**Background**

Operators of water, heating and cooling plants want to open and close 80 mm lines from a control room. They need a flanged gate valve with a bare drive end, onto which they bolt their own electric multi-turn actuator. The valve stands fully open or fully shut and does not throttle. We are an iron foundry with a machine shop and a rubber press, and expect to sell 3,000 a year.

**Goals**

- Shut tight against 16 bar from either side. The seat test is at 17.6 bar and the shell test at 24 bar.
- Leave the whole 80 mm bore clear when open.
- Still shut after grit has settled in the line.
- Stay where it is when the power fails.
- Travel fully in 25 turns at most, clockwise to shut.

**Constraints**

- Pipe ends: EN 1092-2, DN80 PN16 (200 mm across, eight 19 mm holes on a 160 mm circle, 133 mm raised face). Length 180 mm ± 2 mm, to EN 558 series 14.
- Actuator: ISO 5210 F10, 125 mm across, with a 70 mm spigot 3 mm high and four M10 bolts on a 102 mm circle. Its sleeve takes a 20 mm shaft end, 30 mm long, with a 6 mm key.
- The actuator gives 63 Nm at most and carries no thrust.
- Water, with glycol below 0 °C, from −10 to 120 °C. The valve stands upright on a level pipe, in wet plant rooms or outdoors, and must not hold rain.
- At most 300 mm from the pipe's axis to the highest point, at any setting, without the actuator.
- At most 20 kg, so that one fitter can lift it.
- Our machines cannot cut faces inside a casting. Cored surfaces stay as cast, and a cored width may stray by 1 mm.

---

**What the valve has to bear**

At 16 bar, pressure on the shut gate acts out to the middle of its seal, about 87 mm across: 1.6 × π/4 × 87² = 9.5 kN. I budget 12 kN of stem thrust to drag the loaded gate home and squeeze its seal. That is an estimate, to be tested. The actuator takes no thrust, so the valve must carry it in both directions.

**1. Rubber on the gate, bare castings for seats**

Metal seats would have to be cut inside the body, which our machines cannot do, and they usually need a pocket in the floor, where grit settles. I choose an iron wedge covered in EPDM, which suits hot water. It closes between two as-cast seats, 32 mm apart on the axis and leaning 7° each. At the bottom a bead presses on the smooth floor of the bore.

The sealing rubber is 6 mm thick and stands 1.1 mm past each bare seat. The body's epoxy, 0.25 to 0.40 mm thick, raises the squeeze to 1.35 to 1.5 mm, or 22 to 25 per cent. Seats cast 1 mm out of width shift it by 0.5 mm a side, to between 14 and 33 per cent.

**2. A stem that turns but does not rise**

A rising stem would add its 84 mm of travel to a height of 261 mm and reach 345 mm, over the limit. So the stem stays at one height and a nut climbs it, carrying the wedge. The stem's tip stays 44 mm above the axis, clear of the 40 mm bore radius. A tunnel through the wedge takes the stem as the wedge rises.

The wedge's underside is 41.1 mm below the axis when shut, so 84 mm of lift leaves it 2.9 mm above the bore.

**3. Thread: 21 turns, and it holds**

Clockwise must shut, so the thread is left-hand. Tr20 with a 2 mm pitch needs 42 turns. A two-start thread of 8 mm lead needs 10.5, but its 8° lead angle may run back when greased. Tr20 × 4 takes 84 / 4 = 21 turns, and its 4° angle locks.

With friction of 0.15, 12 kN takes 25 Nm in the thread and 26 Nm at the collar, 51 Nm in all. At the actuator's 63 Nm the thrust is 15 kN, or 21 kN if grease lowers the friction to 0.10.

The stem is 420 stainless steel. Its thinnest section is the 15.3 mm relief above the thread: 21,000 / 184 = 114 MPa of direct stress, 140 MPa with the thread's torsion, against a yield of about 345 MPa when annealed.

**4. Thrust on a greased collar**

A 34 × 6 mm collar, in one piece with the stem, runs between the flanges of two phosphor bronze bushes. One is pressed into the bonnet, the other into a gland above it. The contact ring, 23 to 34 mm across, has 492 mm², so 21 kN gives 43 MPa.

Three O-rings on the 21.8 mm shank seal it in the 22 mm bushes. One lies below the collar and two above; the topmost keeps the weather out.

**5. Guides for a rough groove**

Partly open, the wedge is pushed sideways by the flow; I estimate 5.5 kN at 20 mm of lift. Rubber-covered ears would drag and wear in the grooves. Each ear instead has a milled iron tongue with a plastic shoe, 40 mm long. Each shoe bears on 6.5 × 40 mm less a bevelled corner, 248 mm², at 11 MPa on average. PPSU stands water at 120 °C, which polyamide does not for long.

The cored grooves are 16.8 mm wide. One cast 1 mm narrow under the thickest coat is still 15.0 mm wide, which is just the width of the shoe on its tongue.

**6. A nut that floats**

With that much play the wedge shifts and tips, and a fixed nut would bend the stem. The brass nut, 38 × 28 × 22 mm, lies loose in a rubber-lined window 29 × 23.5 mm, where it can cock 2.3°. The stem keeps it there. The price is about 23 MPa on the lining at 12 kN, and 40 MPa at 21 kN.

**7. A separate actuator flange**

Cast in one with the bonnet, the 125 mm ring would cover the four bonnet screws, whose centres lie 62 mm from the stem. So the ring is its own casting, fitted last. Two M10 screws clamp it and the gland to the bonnet.

At 48 Nm each screw gives about 48 / (0.2 × 0.010) = 24 kN. The pair's 48 kN exceeds 21 kN of thrust plus 3.4 kN of test pressure under the gland. The remaining 24 kN, at friction 0.15 and 38 mm radius, holds about 135 Nm against 63 Nm. Epoxy creeping under the heads will lower that; by how much is to be measured.

A 10 mm channel across the ring's foot drains the space round the gland's boss on both sides.

**8. Ductile iron, 6 mm walls**

The two pipe flanges alone weigh about 6 kg, so the 20 kg limit asks for thin walls and a dished wedge. The worst flat wall lies between bore and joint. As a clamped strip 71 mm high and 6.2 mm thick, it sees 0.5 × 2.4 × 71² / 6.2² = 157 MPa at 24 bar. Where the core is 1 mm too wide, 5.7 mm is left, at 186 MPa. EN-GJS-400-15 iron yields at 250 MPa.

**Making, at 3,000 a year**

- Body, bonnet, gland and actuator flange: sand cast, machined, epoxy coated. They need draft, fillets and rounded edges, and registers with room for the coat.
- Wedge core: sand cast round a tunnel core, tongues milled, then blasted and primed.
- Jacket: EPDM injected round the core and vulcanised. The mould holds the core by its shoes.
- Shoes: injection moulded, with half a degree of draft.
- Gasket: compression moulded as a closed loop.
- Stem and bushes: turned from bar. Nut: sawn from drawn flat bar, bored and threaded.
- Bought: M10 socket screws, key, O-rings, and neutral-cure silicone to seal over the screw heads.

**Assembly**

1. Push the shoes on the core, mould the jacket, slide in the nut.
2. Press the bushes, with their O-rings, into bonnet and gland.
3. Grease the stem and its O-rings (no mineral oil, which swells EPDM) and pass it down through the bonnet. Screw the wedge onto it in open view.
4. Lay the gasket in the body, lower bonnet and wedge together, and tighten four screws.
5. Add the gland's O-ring, the gland and the key, then the actuator flange and its two screws.
6. Run a full stroke, test seat and shell, then fill over the screw heads with silicone and let it cure.

**Check against the brief**

- Tight at 16 and 17.6 bar, both ways: to be tested.
- Shell at 24 bar: to be tested. The bonnet's dome is 5.9 mm thick at one place, and the gland's boss 4 mm round its bush.
- Clear bore: met, by 2.9 mm at the hard stop, or 0.9 mm if the limit switch stops half a turn early. A bonnet roof cast 1 mm low would use that up, so there the switch must be set closer to the stop.
- Shuts after grit: no pocket in the floor; to be tested.
- Holds without power: met; with the collar's drag, the 4° thread would run back only at a friction under 0.03.
- Turns: met, 21 and about half a turn more for the play of nut and collar, against 25, clockwise to shut.
- Torque: 51 Nm by the sum above, against 63 Nm; to be tested.
- No thrust on the actuator: met; the collar holds it both ways.
- Cored widths 1 mm out: missed. In the narrowest groove under the thickest coat the shoes have no play left; sliding and tightness are to be tested. A sliding shoe needs some play, so the shoes must be narrower, by an amount to be found in such a groove; in a wide one the wedge will then tip further. The model below doesn't have the narrower shoes yet, which holds up its release.
- Pipe ends and length: met; the coat adds at most 0.8 mm to the 180 mm, where 2 mm is allowed, and leaves M16 bolts at least 18.2 mm of the 19 mm holes.
- Actuator face: met. The coated recess is 70.1 to 70.4 mm across.
- Drive end: met for any plain sleeve that ends between the actuator's face and the end of its 3 mm spigot. With its shoulder 3 mm above the face, the stem would need a sleeve with a 22.5 mm relief, and operators bring their own actuators. So the shoulder lies 4 mm below the face, which leaves 1 mm under the spigot's end for the stem's play. In a sleeve that ends at the face, at least 24 mm of the drive end still engages, with 20 mm of the key's straight flank. At 63 Nm the key bears 6,300 / (2.5 × 20) = 126 MPa, and its C45 steel yields above 300 MPa.
- Holds no rain: missed, even with the stem upright, by a few drops in the gland's mouth and in the hollows of the silicone. The mouth needs a wiper and the hollows a second pour; neither is in the model yet.
- Temperature: shoes, rubber and the silicone over the screw heads suit 120 °C; to be tested. The epoxy isn't shown to: common grades soften near 100 °C, so one rated for water at 120 °C must be chosen. EPDM suits −10 °C and glycol; the shoes are to be tested in both. Hot melt would soften from 60 to 80 °C and might sag on hot lines. The silicone protects only the screw heads; its grip on the epoxy is to be tested.
- Height: met, 261 mm of 300. Mass: met, 16.8 kg of 20.

Two more weak spots stay open and must be mended before release. The nut's lining is highly loaded and will wear; the nut needs a larger bearing face. In a groove cast wide, a half-open wedge may tip until its lining touches the stem; it needs longer shoes or a wider tunnel.

design.py (build123d, millimetres) builds the pieces and their assembly, and ends with product, the parts list, where each made piece names the folder of its shop programs. Its other words: bodies: what moves as one, the first standing still; joins: how the copies of a body hold; joints: a tree, each at 0 in the pose drawn; holds_by: the pair that keeps a setting, or hand, or load; stops: copies that meet at the end of a range; couples: gears, screws, belts and cables; order: each copy with the way it comes from, and how far; show: about six seconds of the product at work; stands: false if it is held, hung or bolted down; mounted: what a wall, door or bench holds; in_place: wound, tied or threaded where it sits; yearly: how many are made in a year; spec: the ratings, loads, sizes and flows of such a product; lead: screwed in along its way.

FILE: design.py
"""Resilient-seated gate valve, DN80 PN16, with a keyed non-rising stem and an actuator flange. The pipe runs along x."""

from functools import cache
from math import acos, atan2, ceil, cos, hypot, radians, sin, tan

from build123d import *


DRAFT, CAST_R, EDGE_R, WALL = 2, 3, 2, 6
COAT, COAT_MAX = 0.25, 0.4  # epoxy, as ordered and at its thickest, on every face of the four red castings but tapped holes, bush seats and the gland's recess
FIT = 0.1  # the least play of a register

# Pipe ends: EN 1092-2 PN16 flanges, EN 558 series 14 length
BORE, LENGTH = 80, 180
FLANGE_D, FLANGE_T, FLANGE_CHAMFER, HUB_R = 200, 16, 1, 8
BACK_DRAFT = 1.1  # under the 2 degrees that a nut's seat may slope
RAISED_D, RAISED_H = 133, 3
PIPE_PCD, PIPE_HOLE, PIPE_HOLES = 160, 19, 8

# Body, heights from the pipe's axis. A plan is (width in the middle, width at the ends, length, corner radius)
JOINT_Z = 111
CHAMBER_TOP, CHAMBER_FOOT = (65, 54, 122, 5), (56, 45, 122, 5)
KNEE_Z, KNEE_R = -11, 4
BELT_R = 54
JOINT_PLAN, JOINT_EDGE = (99, 89, 134, 14), 7
JOINT_T = 17
SCREW_X, SCREW_Y = 32, 53
ROOM_PLAN = (51, 42, 93, 5)
SEAT_T, SEAT_ANGLE, FLARE_R, FLARE_ANGLE = 32, 7, 39.5, 45  # gap between the seats on the axis; floor's flanks
GUIDE_Y, OVERTRAVEL, GUIDE_SCATTER = 55, 2, 1  # the grooves' floor, room under the shut shoes, how far a cored groove's width may stray
GUIDE_PLAY = COAT_MAX + GUIDE_SCATTER / 2  # on each side of a shoe; the narrowest groove under the thickest coat leaves it none, so the shoes must still be made narrower
GASKET_W, GASKET_END, GASKET_Y, GASKET_CORD, GROOVE_W, GROOVE_H = 68, 58, 32.5, 3.5, 5, 2.7

# Wedge, heights from the pipe's axis when shut
STROKE = 84
WEDGE_R, WEDGE_Y, SQUEEZE, BEAD, SKIN = 47, 45, 1.1, 6, 2  # rubber is BEAD thick where it seals and SKIN thick elsewhere
WEB_T, DISH_R, DISH_DRAFT = 14, 26, 15
SPINE_D, TUNNEL_D, EYE_TAPER, LINING = 39, 23.5, 2, 1.5  # the stem's way is wider than the guides let the wedge shift, and leaves it room to tip
EAR_W, EAR_L, EAR_Z, EAR_H, EAR_CHAMFER = 18, 24, -14, 40, 6
TONGUE_W, TONGUE_ROOT, TONGUE_TIP = 10, WEDGE_Y - SKIN, 52  # the ear's milled end
SHOE_W, SHOE_Y, SHOE_R, SHOE_DRAFT = 15, 54, 1, 0.5
HEAD_W, HEAD_END, HEAD_Y, HEAD_TOP, HEAD_R, HEAD_PLAY = 44, 28, 11.5, 93, 4, 1.5
NUT_L, NUT_W, NUT_H, NUT_R, NUT_Z, NUT_CHAMFER = 38, 28, 22, 1, 57.5, 1.5
WINDOW_W, WINDOW_H, WINDOW_R, WINDOW_DRAFT = NUT_W + 1, NUT_H + 1.5, 1.5, 1.5  # the nut floats, so the wedge may shift and tip without bending the stem

# Bonnet, heights from the joint
PLATE_T, PLATE_R, BOSS_D, BOSS_H, BONNET_H = 9, 1.5, 26, 22, 78
DOME_PLAN, DOME_Z = (63, 55, 102, 19), 5
RIB_W, RIB_H, RIB_R, RIB_DRAFT = 14, 7, 6, 15
NECK_D, NECK_L, NOSE_R, NECK_BLEND, BOSS_BLEND = 60, 80, 6, 4, 2.5
LUG_D, LUG_H, LUG_CONE, TOP_SCREW_Y, GUSSET_W, GUSSET_Y, GUSSET_Z = 24, 5, 34, 38, 11, 43.5, 40
MOUTH_FLARE = 10
CEILING = HEAD_TOP + STROKE - JOINT_Z
SEAL_ID, SEAL_D, SEAL_H = 37, 42.5, 2  # the gland's O-ring, and the step in which it lies round the bush's flange

# Stem bearing, heights from the bonnet's top: a collar on the stem runs, greased, between the flanges of two bushes
COLLAR_D, COLLAR_T, END_PLAY = 34, 6, 0.2  # the coat under the gland adds to the play
BUSH_BORE, BUSH_D, BUSH_FLANGE_D, BUSH_FLANGE_T, PRESS = 22, 28, 34.5, 4, 0.05
BONNET_BUSH_L, GLAND_BUSH_L = BONNET_H - SEAL_H - CEILING + BUSH_FLANGE_T, 22
LEAD_IN, LEAD_IN_ANGLE = 0.5, 30
LEAD_IN_L = LEAD_IN / tan(radians(LEAD_IN_ANGLE))
CORD, RING_ID, RING_GROOVE_W, RING_Z = 2.5, 18, 3.15, (-5, 16, 26)  # the stem's O-rings; the top one keeps the weather out
BUSH_CORD, BUSH_RING_ID, BUSH_GROOVE_W, BUSH_RING_END = 2, 25, 2.65, 3.5  # an O-ring round each bush keeps its seat dry
COLLAR_FOOT = BUSH_FLANGE_T - SEAL_H
GLAND_BUSH_Z = COLLAR_FOOT + COLLAR_T + END_PLAY

# Gland, heights from the bonnet's top
GLAND_D, GLAND_H, GLAND_R, LIP_BORE = 36, 34, 3, 23
GLAND_T, REGISTER_H = 12, 6
RECESS_D, RECESS_H = BUSH_FLANGE_D + FIT, GLAND_BUSH_Z + BUSH_FLANGE_T  # bare iron, greased and sealed in by the O-rings
SEAT_END = GLAND_BUSH_Z + GLAND_BUSH_L + LEAD_IN

# Actuator flange: ISO 5210 F10
TOP_D, TOP_T, TOP_R, TOP_BORE = 125, 22, 3, 46
TOP_PCD, TOP_HOLE, TOP_HOLES, CENTRING_H, CENTRING_R = 102, 12, 4, 4, 1
CENTRING_D = 70 + 2 * COAT_MAX + FIT  # takes the actuator's spigot, 70 f8 x 3, when coated
REGISTER_D = TOP_BORE - 4 * COAT_MAX - FIT
FOOT_H = 12
DRAIN_W = 10  # a channel cast across the foot lets rain and stem leakage out of the bore on both sides
TOP_H = FOOT_H + TOP_T

# Stem, heights from its tip. Drive end: for an ISO 5210 type B3 sleeve, with a DIN 6885 A key; its shoulder lies 1 mm below the end of the actuator's spigot
STEM_L, SHANK_D, DRIVE_D, DRIVE_L, STEM_CHAMFER = 217, 21.8, 20, 30, 0.8
KEY_W, KEY_L, KEY_DROP, KEY_ANGLE = 6, 28, 0.5, -30
KEYWAY_W, KEYWAY_DEPTH = KEY_W - 0.04, 3.5  # P9, tight on the key
THREAD_D, LEAD, THREAD_DEPTH, THREAD_TIP, THREAD_ANGLE = 20, 4, 2.25, 1.4, 30  # Tr20 x 4 left hand
STEM_TIP_Z, TIP_CHAMFER, THREAD_L, RELIEF_L, RELIEF_D, RELIEF_R, NUT_BORE = 44, 2.5, 115, 14, 15.3, 1.5, 16
ROOT_D = THREAD_D - 2 * THREAD_DEPTH

# Screws: ISO 4762 M10, class 8.8, tightened to 48 Nm, then sealed over by the plugs, which carry no load
SCREW_D, SCREW_PITCH, HEAD_D, HEAD_H, HEX_AF, CLEAR_D, SINK_D = 10, 1.5, 16, 10, 8, 11, 18
BONNET_SCREW_L, BONNET_SINK, TOP_SCREW_L, TAP_DEPTH, TAP_DRILL_DEPTH = 25, 12, 45, 20, 23
PLUG_H, PLUG_R, DIMPLE_R, DIMPLE_H = 12.5, 0.5, 6, 0.8
TOP_SINK = CENTRING_H + PLUG_H

# Heights above the floor
AXIS_Z = FLANGE_D / 2
BONNET_Z = AXIS_Z + JOINT_Z
GLAND_Z = BONNET_Z + BONNET_H
TOP_Z = GLAND_Z + GLAND_T
STEM_Z = AXIS_Z + STEM_TIP_Z
COLLAR_Z = GLAND_Z + COLLAR_FOOT
THREAD_PHASE = (NUT_Z - STEM_TIP_Z + LEAD / 2 - LEAD * KEY_ANGLE / 360) % LEAD  # the stem's groove meets the nut's tooth

BONNET_SCREWS = [(sx * SCREW_X, sy * SCREW_Y) for sx, sy in ((1, 1), (-1, 1), (-1, -1), (1, -1))]
TOP_SCREWS = [(0, TOP_SCREW_Y), (0, -TOP_SCREW_Y)]
PIPE_BOLTS, ACTUATOR_BOLTS = ([(p.position.X, p.position.Y) for p in PolarLocations(pcd / 2, count, 180 / count)]
                              for pcd, count in ((PIPE_PCD, PIPE_HOLES), (TOP_PCD, TOP_HOLES)))
UP = (Align.CENTER, Align.CENTER, Align.MIN)
DOWN = (Align.CENTER, Align.CENTER, Align.MAX)


def barrel(middle, end, length, corner):
    """A plan with flat ends and bowed sides."""
    with BuildSketch() as plan:
        with BuildLine():
            for s in (1, -1):
                ThreePointArc((s * end / 2, -length / 2), (s * middle / 2, 0), (s * end / 2, length / 2))
                Line((-end / 2, s * length / 2), (end / 2, s * length / 2))
        make_face()
        fillet(plan.vertices(), corner)
    return plan.sketch


def lozenge(middle, end, reach):
    """A plan round a middle circle and two end circles at y = +-reach."""
    turn = acos((middle - end) / 2 / reach)
    x, y = sin(turn) / 2, cos(turn) / 2
    with BuildSketch() as plan:
        with BuildLine():
            for s in (1, -1):
                ThreePointArc((s * middle * x, -middle * y), (s * middle / 2, 0), (s * middle * x, middle * y))
                ThreePointArc((-end * x, s * (reach + end * y)), (0, s * (reach + end / 2)), (end * x, s * (reach + end * y)))
                for side in (1, -1):
                    Line((side * middle * x, s * middle * y), (side * end * x, s * (reach + end * y)))
        make_face()
    return plan.sketch


def both_sides(half):
    """The corners of an outline that is symmetric about its second axis."""
    return half + [(-u, v) for u, v in reversed(half) if u]


def seat_taper(grow):
    """All that lies between the two seat planes, each moved out by grow."""
    with BuildPart() as taper:
        with BuildSketch(Plane.XZ):
            Polygon(*both_sides([(SEAT_T / 2 + grow + z * tan(radians(SEAT_ANGLE)), z) for z in (-BORE * 0.75, LENGTH)]), align=None)
        extrude(amount=BORE, both=True)
    return taper.part


def flare(grow, top):
    """The chamber seen along the pipe: its flanks rise out of the bore's smooth floor."""
    r, a, side = FLARE_R + grow, radians(FLARE_ANGLE), ROOM_PLAN[2] / 2 + WALL
    with BuildSketch() as outline:
        Polygon(*both_sides([(r * sin(a), -r * cos(a)), (side, (side * sin(a) - r) / cos(a)), (side, top)]), align=None)
    return outline.sketch


def thread_groove(root, way):
    """One left-hand turn of the trapezoidal groove, starting on +x at z = 0; it opens outward (way 1) or inward (way -1)."""
    deep = THREAD_DEPTH + 0.25
    mouth = THREAD_TIP / 2 + deep * tan(radians(THREAD_ANGLE / 2))
    with BuildPart() as groove:
        with BuildLine():
            path = Helix(LEAD, LEAD, root, lefthand=True)
        with BuildSketch(Plane.XZ):
            Polygon((root, -THREAD_TIP / 2), (root + way * deep, -mouth), (root + way * deep, mouth), (root, THREAD_TIP / 2), align=None)
        sweep(path=path, is_frenet=True)
    return groove.part


@cache
def body_form():
    """The body's outside, solid."""
    front, back, face = CHAMBER_TOP[2] / 2, LENGTH / 2 - RAISED_H - FLANGE_T, LENGTH / 2 - RAISED_H
    tube, rim = BORE / 2 + WALL, FLANGE_D / 2
    touch = atan2(KNEE_Z, front) - acos(BELT_R / hypot(front, KNEE_Z))
    belt = (BELT_R * cos(touch), BELT_R * sin(touch))
    with BuildPart() as chamber:
        for z, plan in ((-BELT_R - WALL, CHAMBER_FOOT), (JOINT_Z - WALL, CHAMBER_TOP)):
            with BuildSketch(Plane.XY.offset(z)):
                add(barrel(*plan))
        loft()
        with BuildSketch(Plane.YZ):
            with BuildLine():
                wide = (2 * front - belt[0], 2 * KNEE_Z - belt[1])
                Polyline(belt, wide, (wide[0], JOINT_Z), (-wide[0], JOINT_Z), (-wide[0], wide[1]), (-belt[0], belt[1]))
                ThreePointArc(belt, (0, -BELT_R), (-belt[0], belt[1]))
            make_face()
        extrude(amount=face, both=True, mode=Mode.INTERSECT)
        fillet([e for e in chamber.edges() if e.bounding_box().max.Z < 0], KNEE_R)
    with BuildPart() as joint:
        with BuildSketch(Plane.XY.offset(JOINT_Z)):
            add(barrel(*JOINT_PLAN))
        extrude(amount=-2 * JOINT_T)
        with BuildSketch(Plane.YZ):
            with BuildLine():
                edge, ledge, under = JOINT_PLAN[2] / 2 + 1, front + CAST_R + 1, JOINT_Z - JOINT_T
                Polyline((ledge, under), (edge, JOINT_Z - JOINT_EDGE), (edge, JOINT_Z), (-edge, JOINT_Z), (-edge, JOINT_Z - JOINT_EDGE), (-ledge, under))
                ThreePointArc((ledge, under), (0, under - CAST_R), (-ledge, under))
            make_face()
        extrude(amount=face, both=True, mode=Mode.INTERSECT)
    with BuildPart() as form:
        with BuildSketch():
            Polygon((0, 0), (LENGTH / 2, 0), (LENGTH / 2, RAISED_D / 2), (face, RAISED_D / 2), (face, rim - FLANGE_CHAMFER), (face - FLANGE_CHAMFER, rim), (0, rim), align=None)
        revolve(axis=Axis.X)
        split(bisect_by=Plane((back, rim, 0), z_dir=(1, -tan(radians(BACK_DRAFT)), 0)))
        fillet(form.faces().sort_by(Axis.X)[0].edges(), EDGE_R)
        Cylinder(tube, face, rotation=(0, 90, 0), align=UP)
        fillet(form.edges(Select.NEW), HUB_R)
        split(bisect_by=Plane.ZX)
        mirror(about=Plane.XZ)
        mirror(about=Plane.YZ)
        add(chamber.part)
        fillet(form.edges(Select.NEW), CAST_R)
        add(joint.part)
        fillet(form.edges(Select.NEW), CAST_R)
    return form.part


@cache
def waterway(past):
    """The bore, the wedge's chamber and its guide grooves, running out of each mouth by past."""
    with BuildPart() as guides:
        with BuildSketch(Plane.YZ):
            foot, corner = EAR_Z - OVERTRAVEL, EAR_CHAMFER + GUIDE_Y - SHOE_Y
            Polygon(*both_sides([(GUIDE_Y - corner, foot), (GUIDE_Y, foot + corner), (GUIDE_Y, JOINT_Z + past)]), align=None)
        extrude(amount=SHOE_W / 2 + GUIDE_PLAY, both=True)
        fillet([e for e in guides.edges() if e.center().Z < JOINT_Z], EDGE_R)
    with BuildPart() as way:
        with BuildSketch(Plane.XY.offset(JOINT_Z + past)):
            add(barrel(*ROOM_PLAN))
        extrude(amount=-JOINT_Z - past - BORE / 2)
        with BuildSketch(Plane.YZ):
            add(flare(0, LENGTH))
        extrude(amount=BORE, both=True, mode=Mode.INTERSECT)
        add(seat_taper(0), mode=Mode.INTERSECT)
        add(guides.part)
        Cylinder(BORE / 2, LENGTH + 2 * past, rotation=(0, 90, 0))
    return way.part


def gasket_plan(wider):
    return lozenge(GASKET_W + wider, GASKET_END + wider, GASKET_Y)


def make_body():
    with BuildPart() as body:
        add(body_form())
        add(waterway(1), mode=Mode.SUBTRACT)
        with BuildSketch(Plane.YZ.offset(LENGTH / 2), Plane.ZY.offset(LENGTH / 2)):
            with Locations(PIPE_BOLTS):
                Circle(PIPE_HOLE / 2)
        extrude(amount=-RAISED_H - FLANGE_T - WALL, mode=Mode.SUBTRACT)
        with Locations([(x, y, JOINT_Z) for x, y in BONNET_SCREWS]):
            Hole(SCREW_D / 2, JOINT_T + WALL)
        with BuildSketch(Plane.XY.offset(JOINT_Z)):
            add(gasket_plan(GROOVE_W))
            add(gasket_plan(-GROOVE_W), mode=Mode.SUBTRACT)
        extrude(amount=-GROOVE_H, mode=Mode.SUBTRACT)
    return body.part


def dome(plan):
    """The plan turned about x into an arch that stands on z = DOME_Z."""
    with BuildPart() as arch:
        with BuildSketch(Plane.XY.offset(DOME_Z)):
            add(barrel(*plan))
            split(bisect_by=Plane.ZX)
        revolve(axis=Axis((0, 0, DOME_Z), (1, 0, 0)), revolution_arc=180)
    return arch.part


def seams(builder):
    """Where the last feature met the dome."""
    return [e for e in builder.edges(Select.NEW) if e.bounding_box().max.Z > DOME_Z + 1]


@cache
def bonnet_form():
    """The bonnet's outside, solid."""
    crest = DOME_PLAN[2] / 2 + RIB_H
    with BuildPart() as rib:
        with BuildSketch(Plane.XY.offset(DOME_Z)) as section:
            foot = RIB_W / 2 + 2 * RIB_H * tan(radians(RIB_DRAFT))
            Polygon(*both_sides([(foot, crest - 2 * RIB_H), (RIB_W / 2, crest)]), align=None)
            fillet(section.vertices().group_by(Axis.Y)[-1], RIB_R)
        revolve(axis=Axis((0, 0, DOME_Z), (1, 0, 0)), revolution_arc=180)
    with BuildPart() as boss:
        with BuildSketch(Plane.XY.offset(BOSS_H)):
            Circle(BOSS_D / 2)
        extrude(amount=PLATE_T / 2 - BOSS_H, taper=-DRAFT)
        fillet(boss.edges().group_by(Axis.Z)[-1], EDGE_R)
    with BuildPart() as lug:
        with BuildSketch(Plane.YZ):
            Polygon((NECK_D / 2, GUSSET_Z), (GUSSET_Y, GUSSET_Z), (TOP_SCREW_Y + LUG_D / 2 + 1.5, BONNET_H), (NECK_D / 2, BONNET_H), align=None)
        extrude(amount=GUSSET_W / 2, both=True)
        with Locations((0, TOP_SCREW_Y, BONNET_H - LUG_H)):
            Cylinder(LUG_D / 2, BONNET_H, mode=Mode.INTERSECT)
            Cylinder(LUG_D / 2, LUG_H, align=UP)
            Cone(SCREW_D / 2, LUG_D / 2, LUG_CONE, align=DOWN)
    with BuildPart() as outline:
        with BuildSketch():
            add(barrel(*JOINT_PLAN))
        extrude(amount=BONNET_H, taper=DRAFT)
    with BuildPart() as form:
        add(dome(DOME_PLAN))
        add(rib.part)
        fillet(seams(form), CAST_R)
        with BuildSketch(Plane.XY.offset(BONNET_H)):
            add(lozenge(NECK_D, 2 * NOSE_R, NECK_L / 2 - NOSE_R))
        extrude(amount=BOSS_H - BONNET_H, taper=-1)
        fillet(seams(form), NECK_BLEND)
        with Locations(BONNET_SCREWS):
            add(boss.part)
        fillet(seams(form), BOSS_BLEND)
        Box(LENGTH, LENGTH, PLATE_T, align=UP)
        fillet(seams(form), EDGE_R)
        add(outline.part, mode=Mode.INTERSECT)
        fillet([e for e in form.edges(Select.LAST) if e.bounding_box().min.Z > PLATE_T - 1], PLATE_R)
        with PolarLocations(0, 2):
            add(lug.part)
        fillet([e for e in form.edges(Select.NEW) if e.bounding_box().min.Z < BONNET_H - 1], EDGE_R)
    return form.part


def head_plan(wider):
    return lozenge(HEAD_W + wider, HEAD_END + wider, HEAD_Y)


@cache
def bonnet_room(past):
    """The room that takes the open wedge, running out of the joint face by past."""
    plan = (*(size - 2 * WALL for size in DOME_PLAN[:3]), DOME_PLAN[3] - WALL)
    with BuildPart() as pocket:
        with BuildSketch():
            add(head_plan(2 * HEAD_PLAY))
        extrude(amount=CEILING)
        fillet(pocket.edges().group_by(Axis.Z)[-1], HEAD_R + HEAD_PLAY)
    with BuildPart() as room:
        add(dome(plan))
        with BuildSketch(Plane.XY.offset(DOME_Z)):
            add(barrel(*plan))
        extrude(amount=-DOME_Z - past, taper=-MOUTH_FLARE)
        add(pocket.part)
    return room.part


def make_bonnet():
    with BuildPart() as bonnet:
        add(bonnet_form())
        add(bonnet_room(1), mode=Mode.SUBTRACT)
        with Locations([(x, y, BOSS_H) for x, y in BONNET_SCREWS]):
            CounterBoreHole(CLEAR_D / 2, SINK_D / 2, BONNET_SINK)
        with Locations((0, 0, BONNET_H)):
            CounterBoreHole(BUSH_D / 2, SEAL_D / 2, SEAL_H)
            with Locations(TOP_SCREWS):
                Hole(SCREW_D / 2, TAP_DEPTH)
                Hole((SCREW_D - SCREW_PITCH) / 2, TAP_DRILL_DEPTH)
        with Locations((0, 0, BONNET_H - SEAL_H)):
            Cone(BUSH_D / 2, BUSH_D / 2 + LEAD_IN, LEAD_IN_L, align=DOWN, mode=Mode.SUBTRACT)
    return bonnet.part


def make_gasket():
    """A loop that lies in the body's groove, against its coated outer wall, where the pressure pushes it."""
    path = gasket_plan(GROOVE_W - GASKET_CORD - 2 * COAT).wire()
    with BuildPart() as gasket:
        with BuildSketch(Plane(path @ 0, z_dir=path % 0)):
            Circle(GASKET_CORD / 2)
        sweep(path=path)
    return gasket.part


def ear_outline():
    """An ear seen along the pipe, with stock at its tip; its foot is cut away to pass the chamber's knee."""
    inner, heel, reach = SHOE_Y - EAR_L, SHOE_Y - EAR_CHAMFER, SHOE_Y + SKIN
    with BuildSketch() as outline:
        Polygon((inner, EAR_Z), (heel, EAR_Z), (reach, EAR_Z + reach - heel), (reach, EAR_Z + EAR_H), (inner, EAR_Z + EAR_H), align=None)
    return outline.sketch

@cache
def wedge_form(bead, skin, draft):
    """The solid wedge, less bead on its sealing faces and skin on the others; its ears are not yet cut to their tongues."""
    grow = SQUEEZE - bead
    with BuildPart() as half:
        with BuildSketch(Plane.YZ):
            add(flare(grow, BORE))
            Circle(BORE / 2 + grow)
            Circle(WEDGE_R - skin, mode=Mode.INTERSECT)
            Rectangle(2 * (WEDGE_Y - skin), LENGTH, mode=Mode.INTERSECT)
        extrude(amount=SPINE_D, taper=draft)
    with BuildPart() as spine:
        with Locations((0, 0, BORE / 2)):
            Cylinder(SPINE_D / 2 - skin, LENGTH / 2, align=DOWN)
        add(half.part, mode=Mode.INTERSECT)
    with BuildPart() as head:
        with BuildSketch(Plane.XY.offset(HEAD_TOP - skin)):
            add(head_plan(-2 * skin))
        extrude(amount=BORE / 2 - SKIN - HEAD_TOP)
        fillet(head.edges().group_by(Axis.Z)[-1], HEAD_R - skin)
        add(seat_taper(-HEAD_PLAY - skin), mode=Mode.INTERSECT)
    with BuildPart() as dish:
        with BuildSketch(Plane.YZ.offset(WEB_T / 2 - skin)):
            Circle(DISH_R + skin)
        extrude(amount=SPINE_D, taper=-DISH_DRAFT)
        fillet(dish.edges().group_by(Axis.X)[0], EDGE_R + skin)
    with BuildPart() as ears:
        with BuildSketch(Plane.YZ):
            add(ear_outline())
            if skin:
                offset(amount=-skin)
            mirror(about=Plane.YZ)
        extrude(amount=EAR_W / 2 - skin, taper=draft)
    with BuildPart() as form:
        add(half.part)
        add(seat_taper(grow), mode=Mode.INTERSECT)
        if not skin:
            fillet(form.faces().sort_by(Axis.X)[-1].edges(), EDGE_R)
        add(dish.part, mode=Mode.SUBTRACT)
        add(spine.part)
        add(ears.part)
        if skin:
            fillet([e for e in form.edges(Select.NEW) if e.bounding_box().max.X > 1], EDGE_R)
        mirror(about=Plane.YZ)
        add(head.part)
        if skin:
            fillet([e for e in form.edges(Select.NEW) if abs(e.center().Y) > HEAD_Y], CAST_R)
    return form.part


def tongue_waste(root):
    """What is taken off both ears, from y = root outward, to leave their tongues."""
    with BuildPart() as waste:
        with BuildSketch():
            Rectangle(LENGTH, LENGTH)
            Rectangle(LENGTH, 2 * root, mode=Mode.SUBTRACT)
            Rectangle(TONGUE_W, 2 * TONGUE_TIP, mode=Mode.SUBTRACT)
        extrude(amount=BORE, both=True)
    return waste.part

def stem_way(lining, low, high):
    """The tunnel under the nut, and the eye that widens over it."""
    r = TUNNEL_D / 2 + lining
    with BuildPart() as way:
        with BuildSketch(Plane.XZ):
            Polygon((0, low), (r, low), (r, NUT_Z), (r + (high - NUT_Z) * tan(radians(EYE_TAPER)), high), (0, high), align=None)
        revolve(axis=Axis.Z)
    return way.part


def nut_window(lining, draft):
    with BuildPart() as window:
        with BuildSketch(Plane.YZ):
            with Locations((0, NUT_Z)):
                RectangleRounded(WINDOW_W + 2 * lining, WINDOW_H + 2 * lining, WINDOW_R + lining)
        extrude(amount=HEAD_W / 2 + 1, both=True, taper=-draft)
    return window.part


@cache
def make_wedge_core():
    with BuildPart() as core:
        add(wedge_form(BEAD, SKIN, DRAFT))
        add(nut_window(LINING, WINDOW_DRAFT), mode=Mode.SUBTRACT)
        add(stem_way(LINING, -BORE, LENGTH), mode=Mode.SUBTRACT)
        add(tongue_waste(TONGUE_ROOT), mode=Mode.SUBTRACT)
    return core.part


@cache
def make_guide_shoe():
    """A channel that grips the ear's iron tongue and slides in the body's groove."""
    with BuildPart() as shoe:
        with BuildSketch(Plane.XY.offset(EAR_Z)) as section:
            with Locations((0, TONGUE_ROOT)):
                Trapezoid(SHOE_W, SHOE_Y - TONGUE_ROOT, 90 - SHOE_DRAFT, align=(Align.CENTER, Align.MIN))
                fillet(section.vertices().group_by(Axis.Y)[-1], SHOE_R)
                Trapezoid(TONGUE_W, TONGUE_TIP - TONGUE_ROOT, 90 - SHOE_DRAFT, align=(Align.CENTER, Align.MIN), mode=Mode.SUBTRACT)
        extrude(amount=EAR_H)
        with BuildSketch(Plane.YZ):
            add(ear_outline())
        extrude(amount=SHOE_W, both=True, mode=Mode.INTERSECT)
    return shoe.part


@cache
def wedge_outside():
    """What the rubber fills, with the core and the shoes' roots still in it."""
    with BuildPart() as outside:
        add(wedge_form(0, 0, 0))
        add(tongue_waste(WEDGE_Y), mode=Mode.SUBTRACT)
        add(nut_window(0, 0), mode=Mode.SUBTRACT)
    return outside.part


@cache
def make_wedge_jacket():
    """Covers all of the core that the shoes leave free. Drawn free: it stands SQUEEZE into the seats and the floor when shut."""
    with BuildPart() as jacket:
        add(wedge_outside())
        add(stem_way(0, -BORE, LENGTH), mode=Mode.SUBTRACT)
        add(make_wedge_core(), mode=Mode.SUBTRACT)
        with PolarLocations(0, 2):
            add(make_guide_shoe(), mode=Mode.SUBTRACT)
    return jacket.part


def make_stem_nut():
    with BuildPart() as nut:
        with BuildSketch(Plane.YZ):
            RectangleRounded(NUT_W, NUT_H, NUT_R)
        extrude(amount=NUT_L / 2, both=True)
        with Locations((0, 0, NUT_H / 2)):
            CounterSinkHole(NUT_BORE / 2, NUT_BORE / 2 + NUT_CHAMFER, counter_sink_angle=90)
        groove = thread_groove(NUT_BORE / 2 + THREAD_DEPTH, -1)
        turns = ceil(NUT_H / 2 / LEAD)
        for turn in range(-turns, turns):
            add(groove.moved(Pos(Z=turn * LEAD)), mode=Mode.SUBTRACT)
    return nut.part


def keyway_ends():
    """Heights on the stem of the centres of the key's two round ends."""
    top = STEM_L - KEY_DROP - KEY_W / 2
    return top - KEY_L + KEY_W, top


@cache
def make_stem():
    foot, shoulder, c = COLLAR_Z - STEM_Z, STEM_L - DRIVE_L, STEM_CHAMFER
    root, thread, shank, drive = ROOT_D / 2, THREAD_D / 2, SHANK_D / 2, DRIVE_D / 2
    start = THREAD_L + RELIEF_L
    with BuildPart() as stem:
        with BuildSketch(Plane.XZ) as section:
            Polygon((0, 0), (thread - TIP_CHAMFER, 0), (thread, TIP_CHAMFER), (thread, THREAD_L), (RELIEF_D / 2, THREAD_L), (RELIEF_D / 2, start),
                    (shank - c, start), (shank, start + 2 * c), (shank, foot), (COLLAR_D / 2, foot), (COLLAR_D / 2, foot + COLLAR_T),
                    (shank, foot + COLLAR_T), (shank, shoulder - c), (drive, shoulder), (drive, STEM_L - c), (drive - c, STEM_L), (0, STEM_L), align=None)
            fillet([v for v in section.vertices() if abs(v.X - RELIEF_D / 2) < 0.01], RELIEF_R)
            with Locations([(RING_ID / 2, GLAND_Z + z - STEM_Z) for z in RING_Z]):
                Rectangle(CORD, RING_GROOVE_W, align=(Align.MIN, Align.CENTER), mode=Mode.SUBTRACT)
        revolve(axis=Axis.Z)
        with BuildSketch(Plane.YZ.offset(drive - KEYWAY_DEPTH)):
            SlotCenterPoint((0, STEM_L), (0, keyway_ends()[0]), KEYWAY_W)
        extrude(amount=KEY_W, mode=Mode.SUBTRACT)
        groove = thread_groove(root, 1)
        for turn in range(-1, int(THREAD_L / LEAD) + 1):
            add(groove.moved(Pos(Z=turn * LEAD + THREAD_PHASE)), mode=Mode.SUBTRACT)
    return stem.part


def make_key():
    with BuildPart() as key:
        with BuildSketch(Plane.YZ):
            SlotOverall(KEY_L, KEY_W, rotation=90)
        extrude(amount=KEY_W)
    return key.part


def make_bush(length):
    """A bearing for the stem and its O-rings, standing on its thrust face."""
    bore, seat, flange = BUSH_BORE / 2, (BUSH_D + PRESS) / 2, BUSH_FLANGE_D / 2
    with BuildPart() as bush:
        with BuildSketch(Plane.XZ):
            Polygon((bore + LEAD_IN, 0), (flange, 0), (flange, BUSH_FLANGE_T), (seat, BUSH_FLANGE_T), (seat, length - LEAD_IN_L),
                    (seat - LEAD_IN, length), (bore, length), (bore, LEAD_IN_L), align=None)
            with Locations((BUSH_RING_ID / 2, length - BUSH_RING_END)):
                Rectangle(BUSH_CORD, BUSH_GROOVE_W, align=(Align.MIN, Align.CENTER), mode=Mode.SUBTRACT)
        revolve(axis=Axis.Z)
    return bush.part


def make_gland():
    """Its recess centres it on the bonnet bush's flange, and its register centres the actuator flange."""
    with BuildPart() as gland:
        with BuildSketch():
            add(lozenge(NECK_D, LUG_D, TOP_SCREW_Y))
        extrude(amount=GLAND_T, taper=DRAFT)
        Cylinder(GLAND_D / 2, GLAND_H, align=UP)
        fillet(gland.edges().group_by(Axis.Z)[-1], GLAND_R)
        Cylinder(REGISTER_D / 2, GLAND_T + REGISTER_H, align=UP)
        with Locations(Plane.XY.reverse()):
            CounterBoreHole(LIP_BORE / 2, BUSH_D / 2, SEAT_END)
            Hole(RECESS_D / 2, RECESS_H)
        for d, z in ((RECESS_D, 0), (BUSH_D, RECESS_H)):
            with Locations((0, 0, z)):
                Cone(d / 2 + LEAD_IN, d / 2, LEAD_IN_L, align=UP, mode=Mode.SUBTRACT)
        with Locations(TOP_SCREWS):
            Hole(CLEAR_D / 2)
    return gland.part


def foot_plan():
    """The actuator flange's foot: the gland's outline, parted by the drain."""
    with BuildSketch() as plan:
        add(lozenge(NECK_D, LUG_D, TOP_SCREW_Y))
        Rectangle(TOP_D, DRAIN_W, mode=Mode.SUBTRACT)
        fillet([v for v in plan.vertices() if abs(v.Y) < DRAIN_W], EDGE_R)
    return plan.sketch


def make_actuator_flange():
    with BuildPart() as flange:
        with BuildSketch(Plane.XZ) as section:
            rim, centring = TOP_D / 2, CENTRING_D / 2
            Polygon((0, FOOT_H), (rim, FOOT_H), (rim, TOP_H), (centring, TOP_H), (centring, TOP_H - CENTRING_H), (0, TOP_H - CENTRING_H), align=None)
            fillet(section.vertices().group_by(Axis.X)[-1], TOP_R)
            fillet([v for v in section.vertices() if abs(v.X - centring) < 0.01], CENTRING_R)
        revolve(axis=Axis.Z)
        with BuildSketch():
            add(foot_plan())
        extrude(amount=FOOT_H + 1, taper=-DRAFT)
        fillet(flange.edges(Select.NEW), EDGE_R)
        Hole(TOP_BORE / 2)
        fillet([e for e in flange.edges(Select.LAST) if e.bounding_box().min.Z > FOOT_H], CENTRING_R)
        with Locations((0, 0, TOP_H)):
            with Locations(ACTUATOR_BOLTS):
                CounterSinkHole(TOP_HOLE / 2, TOP_HOLE / 2 + LEAD_IN, counter_sink_angle=90)
            with Locations(TOP_SCREWS):
                CounterBoreHole(CLEAR_D / 2, SINK_D / 2, TOP_SINK)
                Cone(SINK_D / 2 - LEAD_IN, SINK_D / 2 + 3 * LEAD_IN, 4 * LEAD_IN, mode=Mode.SUBTRACT)
    return flange.part


def make_screw(length):
    with BuildPart() as screw:
        Cylinder(HEAD_D / 2, HEAD_H, align=UP)
        Cylinder(SCREW_D / 2, length, align=DOWN)
        with BuildSketch(Plane.XY.offset(HEAD_H)):
            RegularPolygon(HEX_AF / 2, 6, major_radius=False)
        extrude(amount=-HEAD_H / 2, mode=Mode.SUBTRACT)
    return screw.part


def make_plug():
    """Silicone, poured over a screw's head; it sinks in the middle as it cures."""
    with BuildPart() as plug:
        Cylinder(SINK_D / 2, PLUG_H, align=UP)
        fillet(plug.edges().group_by(Axis.Z)[-1], PLUG_R)
        Cylinder(HEAD_D / 2, HEAD_H, align=UP, mode=Mode.SUBTRACT)
        with Locations((0, 0, PLUG_H + DIMPLE_R - DIMPLE_H)):
            Sphere(DIMPLE_R, mode=Mode.SUBTRACT)
    return plug.part


def make_o_ring(bore, cord):
    with BuildPart() as ring:
        Torus((bore + cord) / 2, cord / 2)
    return ring.part


if __name__ == "__main__":
    bonnet_seats = [Location((x, y, BONNET_Z + BOSS_H - BONNET_SINK)) for x, y in BONNET_SCREWS]
    top_seats = [Location((x, y, TOP_Z + TOP_H - TOP_SINK)) for x, y in TOP_SCREWS]
    bush_ring_heights = [COLLAR_Z - BONNET_BUSH_L + BUSH_RING_END, GLAND_Z + GLAND_BUSH_Z + GLAND_BUSH_L - BUSH_RING_END]
    stem_place = Location((0, 0, STEM_Z), KEY_ANGLE)
    plug, ring, bush_ring = make_plug(), make_o_ring(RING_ID, CORD), make_o_ring(BUSH_RING_ID, BUSH_CORD)
    bonnet_screw, top_screw = make_screw(BONNET_SCREW_L), make_screw(TOP_SCREW_L)
    assembly = Compound(children=[
        Location((0, 0, AXIS_Z)) * make_body(),  # Body-1
        Location((0, 0, AXIS_Z)) * make_wedge_core(),  # Wedge core-1
        *[Location((0, 0, AXIS_Z), angle) * make_guide_shoe() for angle in (0, 180)],  # Guide shoe
        Location((0, 0, AXIS_Z)) * make_wedge_jacket(),  # Wedge jacket-1
        Location((0, 0, AXIS_Z + NUT_Z)) * make_stem_nut(),  # Stem nut-1
        Location((0, 0, BONNET_Z - GROOVE_H / 2)) * make_gasket(),  # Bonnet gasket-1
        Location((0, 0, BONNET_Z)) * make_bonnet(),  # Bonnet-1
        *[seat * bonnet_screw for seat in bonnet_seats],  # Bonnet screw
        stem_place * make_stem(),  # Stem-1
        stem_place * Location((DRIVE_D / 2 - KEYWAY_DEPTH, 0, sum(keyway_ends()) / 2)) * make_key(),  # Key-1
        Location((0, 0, COLLAR_Z), (180, 0, 0)) * make_bush(BONNET_BUSH_L),  # Bonnet bush-1
        Location((0, 0, GLAND_Z + GLAND_BUSH_Z)) * make_bush(GLAND_BUSH_L),  # Gland bush-1
        *[Location((0, 0, z)) * bush_ring for z in bush_ring_heights],  # Bush O-ring
        *[Location((0, 0, GLAND_Z + z)) * ring for z in RING_Z],  # Stem O-ring
        Location((0, 0, GLAND_Z - SEAL_H / 2)) * make_o_ring(SEAL_ID, CORD),  # Gland O-ring-1
        Location((0, 0, GLAND_Z)) * make_gland(),  # Gland-1
        Location((0, 0, TOP_Z)) * make_actuator_flange(),  # Actuator flange-1
        *[seat * top_screw for seat in top_seats],  # Top screw
        *[seat * plug for seat in bonnet_seats + top_seats],  # Screw plug
    ])

RED = "#bf201d paint"
OPEN_TURN = 360 * STROKE / LEAD
STEM_RINGS = [f"Stem O-ring-{n}" for n in range(1, len(RING_Z) + 1)]
product = {
    "name": "Gate valve DN80 PN16",
    "yearly": 3000,
    "pieces": {
        "Body": {"folder": "body", "material": "ductile iron", "finish": RED},
        "Bonnet": {"folder": "bonnet", "material": "ductile iron", "finish": RED},
        "Gland": {"folder": "gland", "material": "ductile iron", "finish": RED},
        "Actuator flange": {"folder": "actuator_flange", "material": "ductile iron", "finish": RED},
        "Wedge core": {"folder": "wedge_core", "material": "ductile iron", "finish": "cast iron"},
        "Guide shoe": {"folder": "guide_shoe", "material": "PPSU", "finish": "#e4dfcf plastic"},  # bears hot water and the heat of vulcanising; unfilled, to spare the grooves' epoxy
        "Wedge jacket": {"folder": "wedge_jacket", "material": "rubber EPDM", "finish": "black rubber"},
        "Bonnet gasket": {"folder": "bonnet_gasket", "material": "rubber EPDM", "finish": "black rubber"},
        "Stem": {"folder": "stem", "material": "stainless steel 420", "finish": "stainless steel"},
        "Stem nut": {"folder": "stem_nut", "material": "brass CW617N", "finish": "brass"},
        "Bonnet bush": {"folder": "bonnet_bush", "material": "phosphor bronze", "finish": "bronze"},
        "Gland bush": {"folder": "gland_bush", "material": "phosphor bronze", "finish": "bronze"},
        "Key": {"bought": f"parallel key DIN 6885 A {KEY_W}x{KEY_W}x{KEY_L}", "material": "steel C45", "finish": "steel"},
        "Bonnet screw": {"bought": f"ISO4762 M{SCREW_D}x{BONNET_SCREW_L}", "finish": "zinc steel"},
        "Top screw": {"bought": f"ISO4762 M{SCREW_D}x{TOP_SCREW_L}", "finish": "zinc steel"},
        "Stem O-ring": {"bought": f"ORING {RING_ID}x{CORD}", "material": "rubber EPDM"},
        "Bush O-ring": {"bought": f"ORING {BUSH_RING_ID}x{BUSH_CORD}", "material": "rubber EPDM"},
        "Gland O-ring": {"bought": f"ORING {SEAL_ID}x{CORD}", "material": "rubber EPDM"},
        "Screw plug": {"bought": "neutral-cure silicone sealant, flowable", "material": "rubber silicone", "finish": "#a39a9c plastic", "grams": 1.2},
    },
    "bodies": {"frame": ["Body-1"], "stem": ["Stem-1", "Key-1", *STEM_RINGS], "wedge": ["Wedge core-1", "Guide shoe-1", "Guide shoe-2", "Wedge jacket-1", "Stem nut-1"]},
    "joins": [
        *[["Wedge jacket-1", insert, "overmould"] for insert in ("Wedge core-1", "Guide shoe-1", "Guide shoe-2")],
        ["Bonnet bush-1", "Bonnet-1", "press"],
        ["Gland bush-1", "Gland-1", "press"],
        ["Key-1", "Stem-1", "press"],
        *[[f"Screw plug-{n}", "Bonnet-1" if n <= 4 else "Actuator flange-1", "glue"] for n in range(1, 7)],
    ],
    "joints": [
        # The thread locks itself (lead angle 4 degrees) and holds any setting
        {"name": "stem", "type": "hinge", "on": "frame", "moves": "stem", "at": [0, 0, COLLAR_Z], "axis": [0, 0, 1], "range": [0, OPEN_TURN], "holds_by": ["Stem nut-1", "Stem-1"]},
        {"name": "wedge", "type": "slide", "on": "frame", "moves": "wedge", "at": [0, 0, AXIS_Z], "axis": [0, 0, 1], "range": [0, STROKE]},
    ],
    "couples": [{"follows": "wedge", "drive": "stem", "ratio": LEAD / 360, "left": True, "between": ["Stem nut-1", "Stem-1"]}],
    "stops": [
        {"joint": "wedge", "at": 0, "between": ["Wedge jacket-1", "Body-1"]},
        {"joint": "wedge", "at": STROKE, "between": ["Wedge jacket-1", "Bonnet-1"]},  # in service the actuator's limit switch stops it half a turn short
    ],
    "order": [
        {"put": ["Body-1"]},
        {"put": ["Bonnet gasket-1"], "from": [0, 0, 1], "travel": 10},
        {"group": "wedge", "steps": [
            {"put": ["Wedge core-1"]},
            {"put": ["Guide shoe-1"], "from": [0, 1, 0], "travel": 15},
            {"put": ["Guide shoe-2"], "from": [0, -1, 0], "travel": 15},
            {"put": ["Wedge jacket-1"], "in_place": "poured"},  # injected round the core and vulcanised
            {"put": ["Stem nut-1"], "from": [1, 0, 0], "travel": 45},
        ]},
        {"group": "stem", "steps": [
            {"put": ["Stem-1"]},
            {"put": STEM_RINGS[:1], "from": [0, 0, -1], "travel": 145},
            {"put": STEM_RINGS[1:], "from": [0, 0, 1], "travel": 70},
        ]},
        {"group": "bonnet bush", "steps": [{"put": ["Bonnet bush-1"]}, {"put": ["Bush O-ring-1"], "from": [0, 0, -1], "travel": 10}]},
        {"group": "gland bush", "steps": [{"put": ["Gland bush-1"]}, {"put": ["Bush O-ring-2"], "from": [0, 0, 1], "travel": 10}]},
        {"group": "bonnet", "steps": [
            {"put": ["Bonnet-1"]},
            {"put": ["@bonnet bush"], "from": [0, 0, 1], "travel": 20},
            {"put": ["@stem"], "from": [0, 0, 1], "travel": 150},  # collar and O-rings greased
            {"put": ["@wedge"], "from": [0, 0, -1], "travel": 50, "lead": -LEAD, "at": [0, 0, STEM_Z]},  # the nut is started on the stem in open view
        ]},
        {"put": ["@bonnet"], "from": [0, 0, 1], "travel": 160},
        {"put": [f"Bonnet screw-{n}" for n in range(1, 5)], "from": [0, 0, 1], "travel": 45},
        {"put": ["Gland O-ring-1"], "from": [0, 0, 1], "travel": 90},
        {"group": "gland", "steps": [{"put": ["Gland-1"]}, {"put": ["@gland bush"], "from": [0, 0, -1], "travel": 35}]},
        {"put": ["@gland"], "from": [0, 0, 1], "travel": 90},
        {"put": ["Key-1"], "from": [cos(radians(KEY_ANGLE)), sin(radians(KEY_ANGLE)), 0], "travel": 10},
        {"put": ["Actuator flange-1"], "from": [0, 0, 1], "travel": 75},
        {"put": ["Top screw-1", "Top screw-2"], "from": [0, 0, 1], "travel": 70},
        {"put": [f"Screw plug-{n}" for n in range(1, 7)], "in_place": "poured"},
    ],
    "show": [{"move": {"stem": OPEN_TURN}, "seconds": 3, "steady": True}, {"move": {"stem": 0}, "seconds": 3, "steady": True}],
    "stands": False,
    "mounted": ["Body-1"],
    "spec": {
        "size": [LENGTH, FLANGE_D, STEM_Z + STEM_L],
        "grams": 16800,
        "mates": [["Body-1", f"PCD {PIPE_PCD}"], ["Actuator flange-1", f"PCD {TOP_PCD}"]],
        "loads": [{"in": "Body-1", "bar": 16}, {"in": "Bonnet-1", "bar": 16}, {"joint": "stem", "newton_metres": 63},
                  {"on": "Wedge core-1", "newtons": 9500, "way": [1, 0, 0], "at": [0, 0, AXIS_Z]}],  # 16 bar on the shut wedge
        "work": [{"drive": "stem", "by": "motor", "out": "wedge", "travel": STROKE, "newtons": 12000, "rated": 63000}],
        "flows": [{"of": "water", "bar": 16, "in": [-LENGTH / 2 + 5, 0, AXIS_Z], "out": [LENGTH / 2 - 5, 0, AXIS_Z],
                   "open": {"stem": OPEN_TURN}, "shut": {"stem": 0}, "bore": BORE}],
    },
}
